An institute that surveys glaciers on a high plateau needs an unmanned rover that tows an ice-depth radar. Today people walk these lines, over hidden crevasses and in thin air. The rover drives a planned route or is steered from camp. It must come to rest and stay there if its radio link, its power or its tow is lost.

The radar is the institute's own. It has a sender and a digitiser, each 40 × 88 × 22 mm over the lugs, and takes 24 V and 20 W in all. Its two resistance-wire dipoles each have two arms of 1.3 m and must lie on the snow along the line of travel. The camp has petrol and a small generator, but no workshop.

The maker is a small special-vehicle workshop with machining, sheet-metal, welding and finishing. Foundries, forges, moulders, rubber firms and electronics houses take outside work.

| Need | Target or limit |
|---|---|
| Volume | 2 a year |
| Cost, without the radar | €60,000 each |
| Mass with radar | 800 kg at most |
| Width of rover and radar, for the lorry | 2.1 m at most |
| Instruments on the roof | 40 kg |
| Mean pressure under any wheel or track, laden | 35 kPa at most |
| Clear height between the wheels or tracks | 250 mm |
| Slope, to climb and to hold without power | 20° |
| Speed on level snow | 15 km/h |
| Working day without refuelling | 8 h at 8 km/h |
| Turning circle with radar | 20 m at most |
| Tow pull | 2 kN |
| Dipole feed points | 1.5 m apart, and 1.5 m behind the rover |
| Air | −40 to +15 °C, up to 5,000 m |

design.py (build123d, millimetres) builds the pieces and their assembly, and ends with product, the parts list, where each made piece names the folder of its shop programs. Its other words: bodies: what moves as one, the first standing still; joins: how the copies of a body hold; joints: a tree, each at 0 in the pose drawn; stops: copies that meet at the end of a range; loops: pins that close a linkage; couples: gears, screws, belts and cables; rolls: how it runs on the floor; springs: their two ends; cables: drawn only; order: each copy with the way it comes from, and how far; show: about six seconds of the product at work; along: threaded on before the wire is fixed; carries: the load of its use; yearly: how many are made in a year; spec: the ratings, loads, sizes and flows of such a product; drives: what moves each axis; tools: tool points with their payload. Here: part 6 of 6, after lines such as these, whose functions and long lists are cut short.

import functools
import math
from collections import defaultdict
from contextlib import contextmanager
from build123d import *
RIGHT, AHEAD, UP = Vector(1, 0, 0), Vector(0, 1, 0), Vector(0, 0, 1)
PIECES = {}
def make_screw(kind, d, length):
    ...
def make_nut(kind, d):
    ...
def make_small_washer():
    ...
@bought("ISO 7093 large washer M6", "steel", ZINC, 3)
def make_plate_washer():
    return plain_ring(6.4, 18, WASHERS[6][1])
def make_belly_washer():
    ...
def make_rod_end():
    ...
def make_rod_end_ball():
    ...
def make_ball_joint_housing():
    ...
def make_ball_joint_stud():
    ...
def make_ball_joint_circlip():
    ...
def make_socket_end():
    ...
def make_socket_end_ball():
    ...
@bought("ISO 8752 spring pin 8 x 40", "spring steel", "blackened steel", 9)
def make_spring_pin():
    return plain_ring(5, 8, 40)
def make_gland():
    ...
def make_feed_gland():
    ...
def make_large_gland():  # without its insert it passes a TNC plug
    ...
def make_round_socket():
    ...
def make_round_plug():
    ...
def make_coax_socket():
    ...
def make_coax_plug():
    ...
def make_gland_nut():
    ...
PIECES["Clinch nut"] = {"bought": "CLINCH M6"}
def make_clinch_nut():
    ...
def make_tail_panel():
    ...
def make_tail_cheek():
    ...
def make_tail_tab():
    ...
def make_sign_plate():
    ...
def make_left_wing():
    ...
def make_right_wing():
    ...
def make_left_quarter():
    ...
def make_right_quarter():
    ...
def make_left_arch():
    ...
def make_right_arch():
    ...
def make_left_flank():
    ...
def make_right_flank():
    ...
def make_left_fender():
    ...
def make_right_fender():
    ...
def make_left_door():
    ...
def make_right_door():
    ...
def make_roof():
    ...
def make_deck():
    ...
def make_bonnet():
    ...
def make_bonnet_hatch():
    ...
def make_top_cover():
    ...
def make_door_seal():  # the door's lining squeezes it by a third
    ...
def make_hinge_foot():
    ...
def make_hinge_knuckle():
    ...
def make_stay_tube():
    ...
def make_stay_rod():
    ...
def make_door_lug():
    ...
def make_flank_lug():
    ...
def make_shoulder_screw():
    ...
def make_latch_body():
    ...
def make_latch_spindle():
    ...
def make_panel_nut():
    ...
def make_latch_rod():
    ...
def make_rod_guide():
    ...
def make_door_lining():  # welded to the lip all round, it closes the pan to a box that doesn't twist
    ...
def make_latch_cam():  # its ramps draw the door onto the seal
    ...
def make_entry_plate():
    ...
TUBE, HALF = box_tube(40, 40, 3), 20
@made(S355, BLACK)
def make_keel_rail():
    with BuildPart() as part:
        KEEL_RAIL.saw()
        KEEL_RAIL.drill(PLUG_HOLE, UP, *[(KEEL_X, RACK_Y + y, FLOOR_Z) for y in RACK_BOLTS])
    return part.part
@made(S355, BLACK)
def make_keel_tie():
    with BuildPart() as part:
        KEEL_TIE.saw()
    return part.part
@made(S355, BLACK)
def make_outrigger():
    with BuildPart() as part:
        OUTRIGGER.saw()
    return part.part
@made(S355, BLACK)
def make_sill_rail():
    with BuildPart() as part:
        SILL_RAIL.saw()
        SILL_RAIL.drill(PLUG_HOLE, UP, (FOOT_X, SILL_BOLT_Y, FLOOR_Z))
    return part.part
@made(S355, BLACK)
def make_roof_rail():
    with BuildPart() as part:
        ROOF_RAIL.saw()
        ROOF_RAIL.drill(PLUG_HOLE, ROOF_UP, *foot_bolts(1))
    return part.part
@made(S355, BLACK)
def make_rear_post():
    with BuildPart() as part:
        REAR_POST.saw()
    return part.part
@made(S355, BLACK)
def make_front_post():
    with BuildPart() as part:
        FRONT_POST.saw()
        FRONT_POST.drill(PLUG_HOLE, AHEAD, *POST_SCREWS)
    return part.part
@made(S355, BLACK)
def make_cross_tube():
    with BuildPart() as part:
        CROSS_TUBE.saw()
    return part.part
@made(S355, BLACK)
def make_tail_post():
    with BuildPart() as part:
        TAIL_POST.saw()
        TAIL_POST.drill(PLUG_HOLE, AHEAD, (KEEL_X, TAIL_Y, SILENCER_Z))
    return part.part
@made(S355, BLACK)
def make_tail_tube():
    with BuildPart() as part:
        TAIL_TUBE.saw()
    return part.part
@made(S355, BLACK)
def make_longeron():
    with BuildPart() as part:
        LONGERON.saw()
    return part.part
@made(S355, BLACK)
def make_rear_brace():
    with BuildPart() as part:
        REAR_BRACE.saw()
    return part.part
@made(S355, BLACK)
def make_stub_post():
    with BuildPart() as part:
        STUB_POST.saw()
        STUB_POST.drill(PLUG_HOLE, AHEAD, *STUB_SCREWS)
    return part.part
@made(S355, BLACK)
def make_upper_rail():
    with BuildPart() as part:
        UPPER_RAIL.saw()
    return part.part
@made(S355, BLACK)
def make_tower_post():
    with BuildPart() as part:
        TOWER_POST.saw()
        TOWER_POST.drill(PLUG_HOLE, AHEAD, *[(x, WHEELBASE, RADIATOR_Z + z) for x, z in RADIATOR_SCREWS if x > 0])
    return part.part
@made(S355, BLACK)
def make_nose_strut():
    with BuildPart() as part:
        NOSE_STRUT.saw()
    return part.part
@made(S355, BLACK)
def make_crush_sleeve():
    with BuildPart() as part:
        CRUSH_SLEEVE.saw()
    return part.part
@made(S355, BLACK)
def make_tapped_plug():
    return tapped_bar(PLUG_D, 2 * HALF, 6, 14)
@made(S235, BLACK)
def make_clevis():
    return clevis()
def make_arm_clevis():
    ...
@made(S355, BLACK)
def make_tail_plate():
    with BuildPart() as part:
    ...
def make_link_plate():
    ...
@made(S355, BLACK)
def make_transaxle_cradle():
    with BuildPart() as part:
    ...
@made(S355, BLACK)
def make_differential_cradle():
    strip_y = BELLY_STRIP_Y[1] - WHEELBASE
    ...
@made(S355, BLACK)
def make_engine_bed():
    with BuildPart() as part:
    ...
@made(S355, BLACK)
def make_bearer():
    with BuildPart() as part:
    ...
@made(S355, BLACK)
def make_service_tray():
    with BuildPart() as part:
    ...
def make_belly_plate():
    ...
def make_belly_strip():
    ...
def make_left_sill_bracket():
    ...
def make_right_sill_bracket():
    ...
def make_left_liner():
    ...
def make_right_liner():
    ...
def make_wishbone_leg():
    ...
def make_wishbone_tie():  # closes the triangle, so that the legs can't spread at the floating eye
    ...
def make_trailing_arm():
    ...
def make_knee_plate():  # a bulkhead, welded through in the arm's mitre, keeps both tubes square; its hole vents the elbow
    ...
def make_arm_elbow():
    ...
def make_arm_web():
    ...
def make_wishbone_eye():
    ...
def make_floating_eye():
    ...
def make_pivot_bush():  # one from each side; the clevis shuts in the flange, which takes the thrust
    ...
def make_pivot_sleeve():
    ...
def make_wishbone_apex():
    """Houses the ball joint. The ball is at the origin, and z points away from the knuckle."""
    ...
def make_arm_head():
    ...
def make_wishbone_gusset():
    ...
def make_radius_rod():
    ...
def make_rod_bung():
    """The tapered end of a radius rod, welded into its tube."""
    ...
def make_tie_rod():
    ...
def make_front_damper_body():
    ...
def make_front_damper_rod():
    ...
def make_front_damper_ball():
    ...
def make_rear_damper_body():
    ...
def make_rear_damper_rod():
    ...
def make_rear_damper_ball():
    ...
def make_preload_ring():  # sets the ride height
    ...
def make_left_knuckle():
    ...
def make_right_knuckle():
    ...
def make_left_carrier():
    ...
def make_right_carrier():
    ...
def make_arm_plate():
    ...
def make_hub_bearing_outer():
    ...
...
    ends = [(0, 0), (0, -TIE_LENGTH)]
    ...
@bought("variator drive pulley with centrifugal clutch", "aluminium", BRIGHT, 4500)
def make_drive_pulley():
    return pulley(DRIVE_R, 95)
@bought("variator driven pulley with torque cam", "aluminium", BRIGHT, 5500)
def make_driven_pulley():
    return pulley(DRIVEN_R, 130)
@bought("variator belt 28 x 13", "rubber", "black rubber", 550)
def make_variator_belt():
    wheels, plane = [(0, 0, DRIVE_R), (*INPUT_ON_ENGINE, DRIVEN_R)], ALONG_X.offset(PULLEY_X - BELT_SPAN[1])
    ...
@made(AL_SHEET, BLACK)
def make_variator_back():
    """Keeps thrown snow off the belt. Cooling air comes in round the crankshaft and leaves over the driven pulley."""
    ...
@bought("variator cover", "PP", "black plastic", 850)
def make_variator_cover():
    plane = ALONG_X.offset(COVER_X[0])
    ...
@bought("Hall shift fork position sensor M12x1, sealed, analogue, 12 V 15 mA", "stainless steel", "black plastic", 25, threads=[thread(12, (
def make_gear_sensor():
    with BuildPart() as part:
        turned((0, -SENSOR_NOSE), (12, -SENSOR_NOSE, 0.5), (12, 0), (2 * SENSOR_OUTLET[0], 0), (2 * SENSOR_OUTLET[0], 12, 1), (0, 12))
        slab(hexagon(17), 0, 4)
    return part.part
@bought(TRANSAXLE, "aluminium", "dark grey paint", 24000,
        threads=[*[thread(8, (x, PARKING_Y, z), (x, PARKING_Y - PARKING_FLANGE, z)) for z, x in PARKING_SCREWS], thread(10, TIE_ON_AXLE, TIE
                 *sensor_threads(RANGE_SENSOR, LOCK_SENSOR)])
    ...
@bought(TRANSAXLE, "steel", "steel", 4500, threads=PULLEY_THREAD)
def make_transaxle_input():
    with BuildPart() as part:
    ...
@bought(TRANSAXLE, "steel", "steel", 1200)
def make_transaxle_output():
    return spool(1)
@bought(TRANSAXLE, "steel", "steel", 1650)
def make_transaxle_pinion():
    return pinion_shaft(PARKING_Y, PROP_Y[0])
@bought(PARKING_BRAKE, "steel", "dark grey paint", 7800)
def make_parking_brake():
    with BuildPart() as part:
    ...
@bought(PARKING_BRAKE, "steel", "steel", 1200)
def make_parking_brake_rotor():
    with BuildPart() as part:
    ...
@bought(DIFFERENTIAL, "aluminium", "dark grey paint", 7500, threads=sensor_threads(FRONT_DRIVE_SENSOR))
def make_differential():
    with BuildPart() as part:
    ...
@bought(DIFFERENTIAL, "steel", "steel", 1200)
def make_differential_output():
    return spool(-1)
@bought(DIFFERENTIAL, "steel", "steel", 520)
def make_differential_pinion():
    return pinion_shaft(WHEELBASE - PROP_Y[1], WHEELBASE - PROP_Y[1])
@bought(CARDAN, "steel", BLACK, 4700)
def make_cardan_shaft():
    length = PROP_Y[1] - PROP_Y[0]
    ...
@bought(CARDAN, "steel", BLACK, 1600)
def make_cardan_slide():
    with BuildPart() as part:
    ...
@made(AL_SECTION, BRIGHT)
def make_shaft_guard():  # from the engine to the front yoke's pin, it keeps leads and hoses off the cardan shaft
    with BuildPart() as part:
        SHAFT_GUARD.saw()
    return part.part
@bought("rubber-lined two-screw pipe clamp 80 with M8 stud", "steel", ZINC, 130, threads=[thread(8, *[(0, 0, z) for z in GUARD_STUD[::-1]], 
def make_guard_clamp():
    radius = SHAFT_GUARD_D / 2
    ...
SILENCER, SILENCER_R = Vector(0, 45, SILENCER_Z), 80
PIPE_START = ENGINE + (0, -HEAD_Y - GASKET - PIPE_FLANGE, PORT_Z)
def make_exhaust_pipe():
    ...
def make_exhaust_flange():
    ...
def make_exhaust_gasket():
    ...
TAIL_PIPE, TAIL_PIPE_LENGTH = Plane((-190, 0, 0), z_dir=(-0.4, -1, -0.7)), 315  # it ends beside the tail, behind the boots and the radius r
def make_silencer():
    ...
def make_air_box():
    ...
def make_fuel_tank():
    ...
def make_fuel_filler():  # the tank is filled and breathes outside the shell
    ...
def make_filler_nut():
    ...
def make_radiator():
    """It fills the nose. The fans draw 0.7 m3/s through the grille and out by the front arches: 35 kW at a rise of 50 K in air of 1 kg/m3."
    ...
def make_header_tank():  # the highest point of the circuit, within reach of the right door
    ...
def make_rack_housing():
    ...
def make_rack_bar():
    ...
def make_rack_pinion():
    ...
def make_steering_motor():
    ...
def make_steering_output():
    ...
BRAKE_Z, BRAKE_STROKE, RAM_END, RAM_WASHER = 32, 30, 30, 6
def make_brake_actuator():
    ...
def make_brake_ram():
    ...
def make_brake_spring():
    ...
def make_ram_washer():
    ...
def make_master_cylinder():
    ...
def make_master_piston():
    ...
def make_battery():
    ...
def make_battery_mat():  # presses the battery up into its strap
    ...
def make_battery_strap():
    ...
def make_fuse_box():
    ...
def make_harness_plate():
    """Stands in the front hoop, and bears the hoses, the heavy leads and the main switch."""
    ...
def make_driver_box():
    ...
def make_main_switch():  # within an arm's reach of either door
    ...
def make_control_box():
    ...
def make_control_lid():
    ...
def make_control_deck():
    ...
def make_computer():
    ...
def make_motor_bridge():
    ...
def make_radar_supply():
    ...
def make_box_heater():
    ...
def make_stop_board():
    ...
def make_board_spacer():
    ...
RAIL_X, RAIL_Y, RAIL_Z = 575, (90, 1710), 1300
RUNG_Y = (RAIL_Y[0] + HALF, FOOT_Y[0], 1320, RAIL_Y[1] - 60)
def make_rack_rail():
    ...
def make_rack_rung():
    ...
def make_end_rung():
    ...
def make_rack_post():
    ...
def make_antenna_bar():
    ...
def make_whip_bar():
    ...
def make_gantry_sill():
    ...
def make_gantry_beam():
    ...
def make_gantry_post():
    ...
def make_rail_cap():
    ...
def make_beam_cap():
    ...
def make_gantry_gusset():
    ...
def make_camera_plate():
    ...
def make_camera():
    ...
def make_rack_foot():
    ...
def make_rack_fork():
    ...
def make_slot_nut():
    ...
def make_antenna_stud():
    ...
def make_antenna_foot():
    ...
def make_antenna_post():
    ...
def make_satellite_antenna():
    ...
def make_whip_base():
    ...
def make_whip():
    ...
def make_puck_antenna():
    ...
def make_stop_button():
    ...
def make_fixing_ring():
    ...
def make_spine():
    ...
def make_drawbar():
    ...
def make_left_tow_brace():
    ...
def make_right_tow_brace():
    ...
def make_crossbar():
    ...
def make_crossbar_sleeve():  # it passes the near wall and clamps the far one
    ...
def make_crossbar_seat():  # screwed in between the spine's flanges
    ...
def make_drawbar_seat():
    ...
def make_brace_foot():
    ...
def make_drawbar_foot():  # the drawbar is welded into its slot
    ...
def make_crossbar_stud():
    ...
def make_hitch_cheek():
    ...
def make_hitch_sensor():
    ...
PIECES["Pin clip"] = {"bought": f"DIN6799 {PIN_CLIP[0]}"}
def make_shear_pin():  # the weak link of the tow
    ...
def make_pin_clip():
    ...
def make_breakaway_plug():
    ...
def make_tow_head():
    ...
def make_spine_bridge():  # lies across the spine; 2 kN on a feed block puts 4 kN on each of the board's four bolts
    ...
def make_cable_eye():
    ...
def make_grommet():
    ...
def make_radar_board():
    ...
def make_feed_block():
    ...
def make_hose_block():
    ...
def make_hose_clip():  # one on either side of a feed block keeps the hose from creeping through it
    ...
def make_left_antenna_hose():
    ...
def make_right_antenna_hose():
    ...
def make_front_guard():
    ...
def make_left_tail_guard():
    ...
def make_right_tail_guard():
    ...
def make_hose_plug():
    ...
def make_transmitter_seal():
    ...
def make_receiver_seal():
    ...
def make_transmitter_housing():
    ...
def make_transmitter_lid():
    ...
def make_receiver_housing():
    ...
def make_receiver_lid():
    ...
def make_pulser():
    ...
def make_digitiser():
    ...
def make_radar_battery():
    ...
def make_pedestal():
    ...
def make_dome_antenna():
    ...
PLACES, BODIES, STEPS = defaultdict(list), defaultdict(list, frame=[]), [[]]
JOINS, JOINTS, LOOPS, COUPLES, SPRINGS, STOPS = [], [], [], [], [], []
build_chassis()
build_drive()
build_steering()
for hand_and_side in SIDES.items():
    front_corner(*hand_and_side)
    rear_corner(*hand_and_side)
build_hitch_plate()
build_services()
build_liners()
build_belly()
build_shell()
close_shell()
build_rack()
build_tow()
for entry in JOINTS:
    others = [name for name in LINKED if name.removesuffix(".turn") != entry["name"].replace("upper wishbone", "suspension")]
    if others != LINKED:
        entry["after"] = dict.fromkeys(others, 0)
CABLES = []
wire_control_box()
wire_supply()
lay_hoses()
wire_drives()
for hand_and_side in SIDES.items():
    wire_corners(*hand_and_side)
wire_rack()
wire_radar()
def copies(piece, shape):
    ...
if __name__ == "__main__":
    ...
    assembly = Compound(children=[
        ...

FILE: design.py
        *copies("Exhaust pipe", make_exhaust_pipe()),  # Exhaust pipe
        *copies("Exhaust flange", make_exhaust_flange()),  # Exhaust flange
        *copies("Silencer", make_silencer()),  # Silencer
        *copies("Exhaust gasket", make_exhaust_gasket()),  # Exhaust gasket
        *copies("Flange screw M8x20", make_screw("Flange screw", 8, 20)),  # Flange screw M8x20
        *copies("Cap screw M8x55", make_screw("Cap screw", 8, 55)),  # Cap screw M8x55
        *copies("Air box", make_air_box()),  # Air box
        *copies("Rack housing", make_rack_housing()),  # Rack housing
        *copies("Rack bar", make_rack_bar()),  # Rack bar
        *copies("Rack pinion", make_rack_pinion()),  # Rack pinion
        *copies("Bolt M8x60", make_screw("Bolt", 8, 60)),  # Bolt M8x60
        *copies("Lock nut M8", make_nut("Lock nut", 8)),  # Lock nut M8
        *copies("Steering motor", make_steering_motor()),  # Steering motor
        *copies("Steering output", make_steering_output()),  # Steering output
        *copies("Cap screw M8x25", make_screw("Cap screw", 8, 25)),  # Cap screw M8x25
        *copies("Inner joint", make_inner_joint()),  # Inner joint
        *copies("Joint cage", make_joint_cage()),  # Joint cage
        *copies("Inner shaft", make_inner_shaft()),  # Inner shaft
        *copies("Outer shaft", make_outer_shaft()),  # Outer shaft
        *copies("Outer joint", make_outer_joint()),  # Outer joint
        *copies("Tie rod", make_tie_rod()),  # Tie rod
        *copies("Rod end", make_rod_end()),  # Rod end
        *copies("Rod end ball", make_rod_end_ball()),  # Rod end ball
        *copies("Thin nut M16", make_nut("Thin nut", 16)),  # Thin nut M16
        *copies("Bolt M12x60", make_screw("Bolt", 12, 60)),  # Bolt M12x60
        *copies("Left knuckle", make_left_knuckle()),  # Left knuckle
        *copies("Hub bearing outer", make_hub_bearing_outer()),  # Hub bearing outer
        *copies("Hub bearing inner", make_hub_bearing_inner()),  # Hub bearing inner
        *copies("Circlip", make_circlip()),  # Circlip
        *copies("Hub", make_hub()),  # Hub
        *copies("Speed sensor", make_speed_sensor()),  # Speed sensor
        *copies("Flange nut M16", make_nut("Flange nut", 16)),  # Flange nut M16
        *copies("Brake disc", make_brake_disc()),  # Brake disc
        *copies("Caliper", make_caliper()),  # Caliper
        *copies("Cap screw M8x45", make_screw("Cap screw", 8, 45)),  # Cap screw M8x45
        *copies("Wishbone apex", make_wishbone_apex()),  # Wishbone apex
        *copies("Wishbone leg", make_wishbone_leg()),  # Wishbone leg
        *copies("Wishbone tie", make_wishbone_tie()),  # Wishbone tie
        *copies("Wishbone eye", make_wishbone_eye()),  # Wishbone eye
        *copies("Floating eye", make_floating_eye()),  # Floating eye
        *copies("Pivot bush", make_pivot_bush()),  # Pivot bush
        *copies("Pivot sleeve", make_pivot_sleeve()),  # Pivot sleeve
        *copies("Ball joint housing", make_ball_joint_housing()),  # Ball joint housing
        *copies("Ball joint stud", make_ball_joint_stud()),  # Ball joint stud
        *copies("Ball joint circlip", make_ball_joint_circlip()),  # Ball joint circlip
        *copies("Bolt M12x65", make_screw("Bolt", 12, 65)),  # Bolt M12x65
        *copies("Lock nut M12", make_nut("Lock nut", 12)),  # Lock nut M12
        *copies("Wishbone gusset", make_wishbone_gusset()),  # Wishbone gusset
        *copies("Arm clevis", make_arm_clevis()),  # Arm clevis
        *copies("Front damper body", make_front_damper_body()),  # Front damper body
        *copies("Front damper rod", make_front_damper_rod()),  # Front damper rod
        *copies("Front damper ball", make_front_damper_ball()),  # Front damper ball
        *copies("Front spring", make_front_spring()),  # Front spring
        *copies("Preload ring", make_preload_ring()),  # Preload ring
        *copies("Brake union", make_brake_union()),  # Brake union
        *copies("Socket end", make_socket_end()),  # Socket end
        *copies("Socket end ball", make_socket_end_ball()),  # Socket end ball
        *copies("Pitch rod", make_pitch_rod()),  # Pitch rod
        *copies("Stop sleeve", make_stop_sleeve()),  # Stop sleeve
        *copies("Pitch buffer", make_pitch_buffer()),  # Pitch buffer
        *copies("Pitch spring", make_pitch_spring()),  # Pitch spring
        *copies("Trunnion", make_trunnion()),  # Trunnion
        *copies("Lock nut M16", make_nut("Lock nut", 16)),  # Lock nut M16
        *copies("Main axle", make_main_axle()),  # Main axle
        *copies("Bolt M10x25", make_screw("Bolt", 10, 25)),  # Bolt M10x25
        *copies("Sprocket spider", make_sprocket_spider()),  # Sprocket spider
        *copies("Cap screw M10x25", make_screw("Cap screw", 10, 25)),  # Cap screw M10x25
        *copies("Sprocket", make_sprocket()),  # Sprocket
        *copies("Drive sleeve", make_drive_sleeve()),  # Drive sleeve
        *copies("Bolt M10x45", make_screw("Bolt", 10, 45)),  # Bolt M10x45
        *copies("Front inner plate", make_front_inner_plate()),  # Front inner plate
        *copies("Wheel axle", make_wheel_axle()),  # Wheel axle
        *copies("Jack plate", make_jack_plate()),  # Jack plate
        *copies("Nut M10", make_nut("Nut", 10)),  # Nut M10
        *copies("Bolt M10x110", make_screw("Bolt", 10, JACK_SCREW)),  # Bolt M10x110
        *copies("Front outer plate", make_front_outer_plate()),  # Front outer plate
        *copies("Wheel hub", make_wheel_hub()),  # Wheel hub
        *copies("Idler", make_idler()),  # Idler
        *copies("Wheel bearing outer", make_wheel_bearing_outer()),  # Wheel bearing outer
        *copies("Wheel bearing inner", make_wheel_bearing_inner()),  # Wheel bearing inner
        *copies("Wheel circlip", make_wheel_circlip()),  # Wheel circlip
        *copies("Hub circlip", make_hub_circlip()),  # Hub circlip
        *copies("Road wheel", make_road_wheel()),  # Road wheel
        *copies("Bearing housing", make_bearing_housing()),  # Bearing housing
        *copies("Axle washer", make_axle_washer()),  # Axle washer
        *copies("Bolt M16x40", make_screw("Bolt", 16, 40)),  # Bolt M16x40
        *copies("Bearing cap", make_bearing_cap()),  # Bearing cap
        *copies("Cap screw M6x45", make_screw("Cap screw", 6, 45)),  # Cap screw M6x45
        *copies("Trunnion washer", make_trunnion_washer()),  # Trunnion washer
        *copies("Bolt M12x25", make_screw("Bolt", 12, 25)),  # Bolt M12x25
        *copies("Front belt", make_front_belt()),  # Front belt
        *copies("Trailing arm", make_trailing_arm()),  # Trailing arm
        *copies("Knee plate", make_knee_plate()),  # Knee plate
        *copies("Arm elbow", make_arm_elbow()),  # Arm elbow
        *copies("Arm plate", make_arm_plate()),  # Arm plate
        *copies("Arm head", make_arm_head()),  # Arm head
        *copies("Arm web", make_arm_web()),  # Arm web
        *copies("Left carrier", make_left_carrier()),  # Left carrier
        *copies("Cap screw M12x25", make_screw("Cap screw", 12, 25)),  # Cap screw M12x25
        *copies("Radius rod", make_radius_rod()),  # Radius rod
        *copies("Rod bung", make_rod_bung()),  # Rod bung
        *copies("Rear damper body", make_rear_damper_body()),  # Rear damper body
        *copies("Rear damper rod", make_rear_damper_rod()),  # Rear damper rod
        *copies("Rear damper ball", make_rear_damper_ball()),  # Rear damper ball
        *copies("Rear spring", make_rear_spring()),  # Rear spring
        *copies("Long pitch rod", make_long_pitch_rod()),  # Long pitch rod
        *copies("Long stop sleeve", make_long_stop_sleeve()),  # Long stop sleeve
        *copies("Long pitch spring", make_long_pitch_spring()),  # Long pitch spring
        *copies("Rear inner plate", make_rear_inner_plate()),  # Rear inner plate
        *copies("Rear outer plate", make_rear_outer_plate()),  # Rear outer plate
        *copies("Rear belt", make_rear_belt()),  # Rear belt
        *copies("Right knuckle", make_right_knuckle()),  # Right knuckle
        *copies("Right carrier", make_right_carrier()),  # Right carrier
        *copies("Link plate", make_link_plate()),  # Link plate
        *copies("Hitch cheek", make_hitch_cheek()),  # Hitch cheek
        *copies("Hitch sensor", make_hitch_sensor()),  # Hitch sensor
        *copies("Round socket", make_round_socket()),  # Round socket
        *copies("Brake actuator", make_brake_actuator()),  # Brake actuator
        *copies("Brake ram", make_brake_ram()),  # Brake ram
        *copies("Brake spring", make_brake_spring()),  # Brake spring
        *copies("Ram washer", make_ram_washer()),  # Ram washer
        *copies("Cap screw M6x16", make_screw("Cap screw", 6, 16)),  # Cap screw M6x16
        *copies("Master cylinder", make_master_cylinder()),  # Master cylinder
        *copies("Master piston", make_master_piston()),  # Master piston
        *copies("Fuse box", make_fuse_box()),  # Fuse box
        *copies("Battery mat", make_battery_mat()),  # Battery mat
        *copies("Battery", make_battery()),  # Battery
        *copies("Battery strap", make_battery_strap()),  # Battery strap
        *copies("Cap screw M6x8", make_screw("Cap screw", 6, 8)),  # Cap screw M6x8
        *copies("Harness plate", make_harness_plate()),  # Harness plate
        *copies("Main switch", make_main_switch()),  # Main switch
        *copies("Button screw M6x25", make_screw("Button screw", 6, 25)),  # Button screw M6x25
        *copies("Lock nut M6", make_nut("Lock nut", 6)),  # Lock nut M6
        *copies("Driver box", make_driver_box()),  # Driver box
        *copies("Cap screw M6x25", make_screw("Cap screw", 6, 25)),  # Cap screw M6x25
        *copies("Button screw M6x20", make_screw("Button screw", 6, 20)),  # Button screw M6x20
        *copies("Fuel tank", make_fuel_tank()),  # Fuel tank
        *copies("Header tank", make_header_tank()),  # Header tank
        *copies("Radiator", make_radiator()),  # Radiator
        *copies("Rubber mount", make_rubber_mount()),  # Rubber mount
        *copies("Control box", make_control_box()),  # Control box
        *copies("Control deck", make_control_deck()),  # Control deck
        *copies("Cap screw M4x12", make_screw("Cap screw", 4, 12)),  # Cap screw M4x12
        *copies("Computer", make_computer()),  # Computer
        *copies("Cap screw M4x10", make_screw("Cap screw", 4, 10)),  # Cap screw M4x10
        *copies("Motor bridge", make_motor_bridge()),  # Motor bridge
        *copies("Radar supply", make_radar_supply()),  # Radar supply
        *copies("Box heater", make_box_heater()),  # Box heater
        *copies("Board spacer", make_board_spacer()),  # Board spacer
        *copies("Stop board", make_stop_board()),  # Stop board
        *copies("Cap screw M3x6", make_screw("Cap screw", 3, 6)),  # Cap screw M3x6
        *copies("Coax socket", make_coax_socket()),  # Coax socket
        *copies("Control lid", make_control_lid()),  # Control lid
        *copies("Cap screw M5x16", make_screw("Cap screw", 5, 16)),  # Cap screw M5x16
        *copies("Flange screw M8x16", make_screw("Flange screw", 8, 16)),  # Flange screw M8x16
        *copies("Coax plug", make_coax_plug()),  # Coax plug
        *copies("Round plug", make_round_plug()),  # Round plug
        *copies("Left liner", make_left_liner()),  # Left liner
        *copies("Button screw M6x10", make_screw("Button screw", 6, 10)),  # Button screw M6x10
        *copies("Right liner", make_right_liner()),  # Right liner
        *copies("Belly plate", make_belly_plate()),  # Belly plate
        *copies("Belly washer", make_belly_washer()),  # Belly washer
        *copies("Button screw M8x16", make_screw("Button screw", 8, 16)),  # Button screw M8x16
        *copies("Belly strip", make_belly_strip()),  # Belly strip
        *copies("Roof", make_roof()),  # Roof
        *copies("Deck", make_deck()),  # Deck
        *copies("Bonnet", make_bonnet()),  # Bonnet
        *copies("Left fender", make_left_fender()),  # Left fender
        *copies("Left flank", make_left_flank()),  # Left flank
        *copies("Left quarter", make_left_quarter()),  # Left quarter
        *copies("Left arch", make_left_arch()),  # Left arch
        *copies("Left wing", make_left_wing()),  # Left wing
        *copies("Tail tab", make_tail_tab()),  # Tail tab
        *copies("Flank lug", make_flank_lug()),  # Flank lug
        *copies("Left door", make_left_door()),  # Left door
        *copies("Door lug", make_door_lug()),  # Door lug
        *copies("Rod guide", make_rod_guide()),  # Rod guide
        *copies("Door lining", make_door_lining()),  # Door lining
        *copies("Hinge foot", make_hinge_foot()),  # Hinge foot
        *copies("Hinge knuckle", make_hinge_knuckle()),  # Hinge knuckle
        *copies("Right fender", make_right_fender()),  # Right fender
        *copies("Right flank", make_right_flank()),  # Right flank
        *copies("Right quarter", make_right_quarter()),  # Right quarter
        *copies("Right arch", make_right_arch()),  # Right arch
        *copies("Right wing", make_right_wing()),  # Right wing
        *copies("Right door", make_right_door()),  # Right door
        *copies("Door seal", make_door_seal()),  # Door seal
        *copies("Stay tube", make_stay_tube()),  # Stay tube
        *copies("Stay rod", make_stay_rod()),  # Stay rod
        *copies("Shoulder screw", make_shoulder_screw()),  # Shoulder screw
        *copies("Latch rod", make_latch_rod()),  # Latch rod
        *copies("Latch body", make_latch_body()),  # Latch body
        *copies("Latch spindle", make_latch_spindle()),  # Latch spindle
        *copies("Panel nut", make_panel_nut()),  # Panel nut
        *copies("Latch cam", make_latch_cam()),  # Latch cam
        *copies("Button screw M5x10", make_screw("Button screw", 5, 10)),  # Button screw M5x10
        *copies("Clinch nut", make_clinch_nut()),  # Clinch nut
        *copies("Fuel filler", make_fuel_filler()),  # Fuel filler
        *copies("Filler nut", make_filler_nut()),  # Filler nut
        *copies("Entry plate", make_entry_plate()),  # Entry plate
        *copies("Large gland", make_large_gland()),  # Large gland
        *copies("Gland", make_gland()),  # Gland
        *copies("Gland nut", make_gland_nut()),  # Gland nut
        *copies("Left sill bracket", make_left_sill_bracket()),  # Left sill bracket
        *copies("Right sill bracket", make_right_sill_bracket()),  # Right sill bracket
        *copies("Top cover", make_top_cover()),  # Top cover
        *copies("Bonnet hatch", make_bonnet_hatch()),  # Bonnet hatch
        *copies("Tail panel", make_tail_panel()),  # Tail panel
        *copies("Tail cheek", make_tail_cheek()),  # Tail cheek
        *copies("Sign plate", make_sign_plate()),  # Sign plate
        *copies("Rack rail", make_rack_rail()),  # Rack rail
        *copies("End rung", make_end_rung()),  # End rung
        *copies("Rack rung", make_rack_rung()),  # Rack rung
        *copies("Rack fork", make_rack_fork()),  # Rack fork
        *copies("Rack post", make_rack_post()),  # Rack post
        *copies("Rack foot", make_rack_foot()),  # Rack foot
        *copies("Stop button", make_stop_button()),  # Stop button
        *copies("Fixing ring", make_fixing_ring()),  # Fixing ring
        *copies("Slot nut", make_slot_nut()),  # Slot nut
        *copies("Whip bar", make_whip_bar()),  # Whip bar
        *copies("Cap screw M8x30", make_screw("Cap screw", 8, 30)),  # Cap screw M8x30
        *copies("Antenna bar", make_antenna_bar()),  # Antenna bar
        *copies("Antenna stud", make_antenna_stud()),  # Antenna stud
        *copies("Antenna foot", make_antenna_foot()),  # Antenna foot
        *copies("Antenna post", make_antenna_post()),  # Antenna post
        *copies("Satellite antenna", make_satellite_antenna()),  # Satellite antenna
        *copies("Gantry sill", make_gantry_sill()),  # Gantry sill
        *copies("Whip base", make_whip_base()),  # Whip base
        *copies("Puck antenna", make_puck_antenna()),  # Puck antenna
        *copies("Whip", make_whip()),  # Whip
        *copies("Camera plate", make_camera_plate()),  # Camera plate
        *copies("Gantry beam", make_gantry_beam()),  # Gantry beam
        *copies("Gantry post", make_gantry_post()),  # Gantry post
        *copies("Gantry gusset", make_gantry_gusset()),  # Gantry gusset
        *copies("Beam cap", make_beam_cap()),  # Beam cap
        *copies("Camera", make_camera()),  # Camera
        *copies("Cap screw M4x8", make_screw("Cap screw", 4, 8)),  # Cap screw M4x8
        *copies("Cap screw M8x35", make_screw("Cap screw", 8, 35)),  # Cap screw M8x35
        *copies("Rail cap", make_rail_cap()),  # Rail cap
        *copies("Spine", make_spine()),  # Spine
        *copies("Spine bridge", make_spine_bridge()),  # Spine bridge
        *copies("Drawbar seat", make_drawbar_seat()),  # Drawbar seat
        *copies("Crossbar seat", make_crossbar_seat()),  # Crossbar seat
        *copies("Drawbar foot", make_drawbar_foot()),  # Drawbar foot
        *copies("Drawbar", make_drawbar()),  # Drawbar
        *copies("Left tow brace", make_left_tow_brace()),  # Left tow brace
        *copies("Brace foot", make_brace_foot()),  # Brace foot
        *copies("Right tow brace", make_right_tow_brace()),  # Right tow brace
        *copies("Cable eye", make_cable_eye()),  # Cable eye
        *copies("Tow head", make_tow_head()),  # Tow head
        *copies("Crossbar", make_crossbar()),  # Crossbar
        *copies("Crossbar sleeve", make_crossbar_sleeve()),  # Crossbar sleeve
        *copies("Crossbar stud", make_crossbar_stud()),  # Crossbar stud
        *copies("Bolt M8x55", make_screw("Bolt", 8, 55)),  # Bolt M8x55
        *copies("Grommet", make_grommet()),  # Grommet
        *copies("Radar board", make_radar_board()),  # Radar board
        *copies("Transmitter housing", make_transmitter_housing()),  # Transmitter housing
        *copies("Small washer", make_small_washer()),  # Small washer
        *copies("Cap screw M4x16", make_screw("Cap screw", 4, 16)),  # Cap screw M4x16
        *copies("Pulser", make_pulser()),  # Pulser
        *copies("Transmitter seal", make_transmitter_seal()),  # Transmitter seal
        *copies("Transmitter lid", make_transmitter_lid()),  # Transmitter lid
        *copies("Receiver housing", make_receiver_housing()),  # Receiver housing
        *copies("Digitiser", make_digitiser()),  # Digitiser
        *copies("Receiver seal", make_receiver_seal()),  # Receiver seal
        *copies("Receiver lid", make_receiver_lid()),  # Receiver lid
        *copies("Radar battery", make_radar_battery()),  # Radar battery
        *copies("Pedestal", make_pedestal()),  # Pedestal
        *copies("Dome antenna", make_dome_antenna()),  # Dome antenna
        *copies("Button screw M8x12", make_screw("Button screw", 8, 12)),  # Button screw M8x12
        *copies("Cap screw M6x30", make_screw("Cap screw", 6, 30)),  # Cap screw M6x30
        *copies("Hose block", make_hose_block()),  # Hose block
        *copies("Feed block", make_feed_block()),  # Feed block
        *copies("Feed gland", make_feed_gland()),  # Feed gland
        *copies("Cap screw M6x20", make_screw("Cap screw", 6, 20)),  # Cap screw M6x20
        *copies("Hose clip", make_hose_clip()),  # Hose clip
        *copies("Left antenna hose", make_left_antenna_hose()),  # Left antenna hose
        *copies("Front guard", make_front_guard()),  # Front guard
        *copies("Left tail guard", make_left_tail_guard()),  # Left tail guard
        *copies("Hose plug", make_hose_plug()),  # Hose plug
        *copies("Right antenna hose", make_right_antenna_hose()),  # Right antenna hose
        *copies("Right tail guard", make_right_tail_guard()),  # Right tail guard
        *copies("Shear pin", make_shear_pin()),  # Shear pin
        *copies("Pin clip", make_pin_clip()),  # Pin clip
        *copies("Breakaway plug", make_breakaway_plug()),  # Breakaway plug
    ])


def drive(angle):
    return {"rear axle": angle, "roll": round(math.radians(angle) * (SPROCKET_R + CARCASS / 2))}


def ride(front_left, front_right, rear_left, rear_right, pitch):
    return {"front left suspension": front_left, "front right suspension": front_right, "rear left suspension.turn": rear_left, "rear right suspension.turn": rear_right,
            "front left pitch": pitch, "front right pitch": pitch, "rear left pitch": -pitch, "rear right pitch": -pitch}


product = {
    "name": "Four-track glacier radar rover",
    "yearly": 2,
    "pieces": PIECES,
    "bodies": BODIES,
    "joins": JOINS,
    "joints": JOINTS,
    "loops": LOOPS,
    "couples": COUPLES,
    "stops": STOPS,
    "springs": SPRINGS,
    "drives": [
        # 55 N m x variator 2.44 x gears 19.4 x 0.82 at the start, for both axles; 19 km/h at 6300 rpm with the variator at 0.9.
        # Its brake is the spring-applied one on the pinion shaft
        {"joint": "rear axle", "by": ["Engine-1", "Crankshaft-1"], "rated": 1900, "peak": 2100, "speed": 2150, "brake": True},
        # 100 N m on the 20 pinion x 0.9 gives 517 N m at the kingpins; two braked tracks scrub at 400
        {"joint": "steering", "by": ["Steering motor-1", "Steering output-1"], "rated": 4500, "peak": 6000, "speed": 50, "brake": True},
        # The service brake: the actuator lets the spring on and adds to it, up to 53 bar, which gives 184 N m at each disc, 5.1 kN at the belts. Its gear locks itself
        {"joint": "brake", "by": ["Brake actuator-1", "Brake ram-1"], "rated": 1500, "peak": 2000, "speed": 25, "brake": True},
    ],
    "tools": [{"on": "Rack rung-1", "at": [0, RUNG_Y[1], RAIL_Z + HALF], "payload_kg": 40}],
    # Rails
    #   12 V battery: 55 Ah; plus by a 250 A terminal fuse and the main switch to the power box, minus to its negative bar, 25 mm2 each
    #   12 V charge: the 70 A alternator, on 16 mm2 to the battery's own 80 A terminal fuse, so that the open main switch stops the engine and dumps no load
    #   12 V starter: power box, 200 A fuse; 150 A on 25 mm2, and back from the engine block, which also earths the chassis
    #   12 V drives: power box, 80 A fuse, two leads of 16 mm2 to the motor bridge, which draws 67 A at most
    #   12 V ignition: power box, two contactors in series, then a fuse and a two-core lead each: engine 6 A (10 A, 1.5 mm2), fuel pump 4 A (5 A, 0.75 mm2),
    #     fans 20 A (25 A, 2.5 mm2), driver box 14 A (20 A, 2.5 mm2), brake actuator's clutch 0.8 A (2 A, 0.5 mm2)
    #   12 V controls: power box, a fuse and a two-core lead each: stop board 0.7 A (2 A, 0.5 mm2), computer 3.5 A (7.5 A, 1.5 mm2),
    #     box heater 2.5 A (5 A, 0.75 mm2), radar supply 4.7 A (7.5 A, 0.75 mm2)
    #   24 V radar: radar supply, 2 A, with the computer's data in one lead to the socket at the hitch and along the drawbar; the pack on the board buffers it
    # Loads
    #   steering motor 40 A and service brake actuator 10 A: motor bridge, channels 1 and 2, commanded over CAN
    #   parking brake's release coil 5 A, range selector and rear lock 5 A in turn, front drive and lock 3 A: driver box, bridges 1 to 4, commanded over CAN.
    #     In turns the locks are open, and on firm ground the front axle runs free
    #   steering motor's brake coil 1 A: driver box, output 5
    #   two hitch sensors: driver box, inputs 1 and 2. A parted tow pulls its plug, and the computer stops the rover when the radar falls silent
    #   range, rear lock and front drive sensors: driver box, inputs 3 to 5. The throttle stays at idle until each fork reads home
    #   throttle and start command, steering angle sensor and four speed sensors: computer, one lead each, which also feeds them
    #   two GNSS antennas, two whips, puck and camera: computer, by the sockets of the control box and the two glands in the left flank
    #   pulser, dome antenna and receiving dipole: digitiser; sending dipole: pulser
    #   two stop buttons in series: stop board. An open loop, a lost heartbeat or a lost supply drops both contactors, which stops the engine and lets the
    #     springs put on the four discs, the parking brake and the steering brake, and drops the bridge's stop input, which cuts both its channels.
    #     The computer ends its heartbeat if the bridge fails
    #   two contactor coils: stop board, an output each, in one four-core lead that also brings back the ignition feed's voltage. Before each start
    #     the board closes each contactor alone, and the feed must stay dead
    "cables": CABLES,
    "order": STEPS[0],
    "rolls": {"along": AHEAD, "wheels": []},
    "show": [
        {"move": {**drive(240), "steering": 0, "hitch.turn": 12, **ride(0, 0, 0, 0, 0)}, "seconds": 1.5, "steady": True},
        {"move": {**drive(480), "steering": 40, "hitch.turn": 24, **ride(14, 10, 8, 6, 7)}, "seconds": 1.5, "steady": True},
        {"move": {**drive(720), "steering": -40, "hitch.turn": 0, **ride(0, 0, 0, 0, 0)}, "seconds": 2, "steady": True},
        {"move": {"steering": 0, "brake": BRAKE_STROKE / 3}, "seconds": 1.2},
    ],
    "carries": [{"on": ["Rack rung-1", "Rack rung-2"], "newtons": 400}],
    "spec": {
        "grams": 625000,
        "volts": 12,
        "hot": {"Box heater-1": 60},
        "flows": [{"of": "exhaust gas", "bar": 0.2, "in": PIPE_START - AHEAD * 10, "out": SILENCER + TAIL_PIPE.from_local_coords((0, 0, TAIL_PIPE_LENGTH - 10)), "bore": 30}],
        "loads": [{"on": "Tow head-1", "newtons": 2000, "way": -AHEAD}],
    },
}
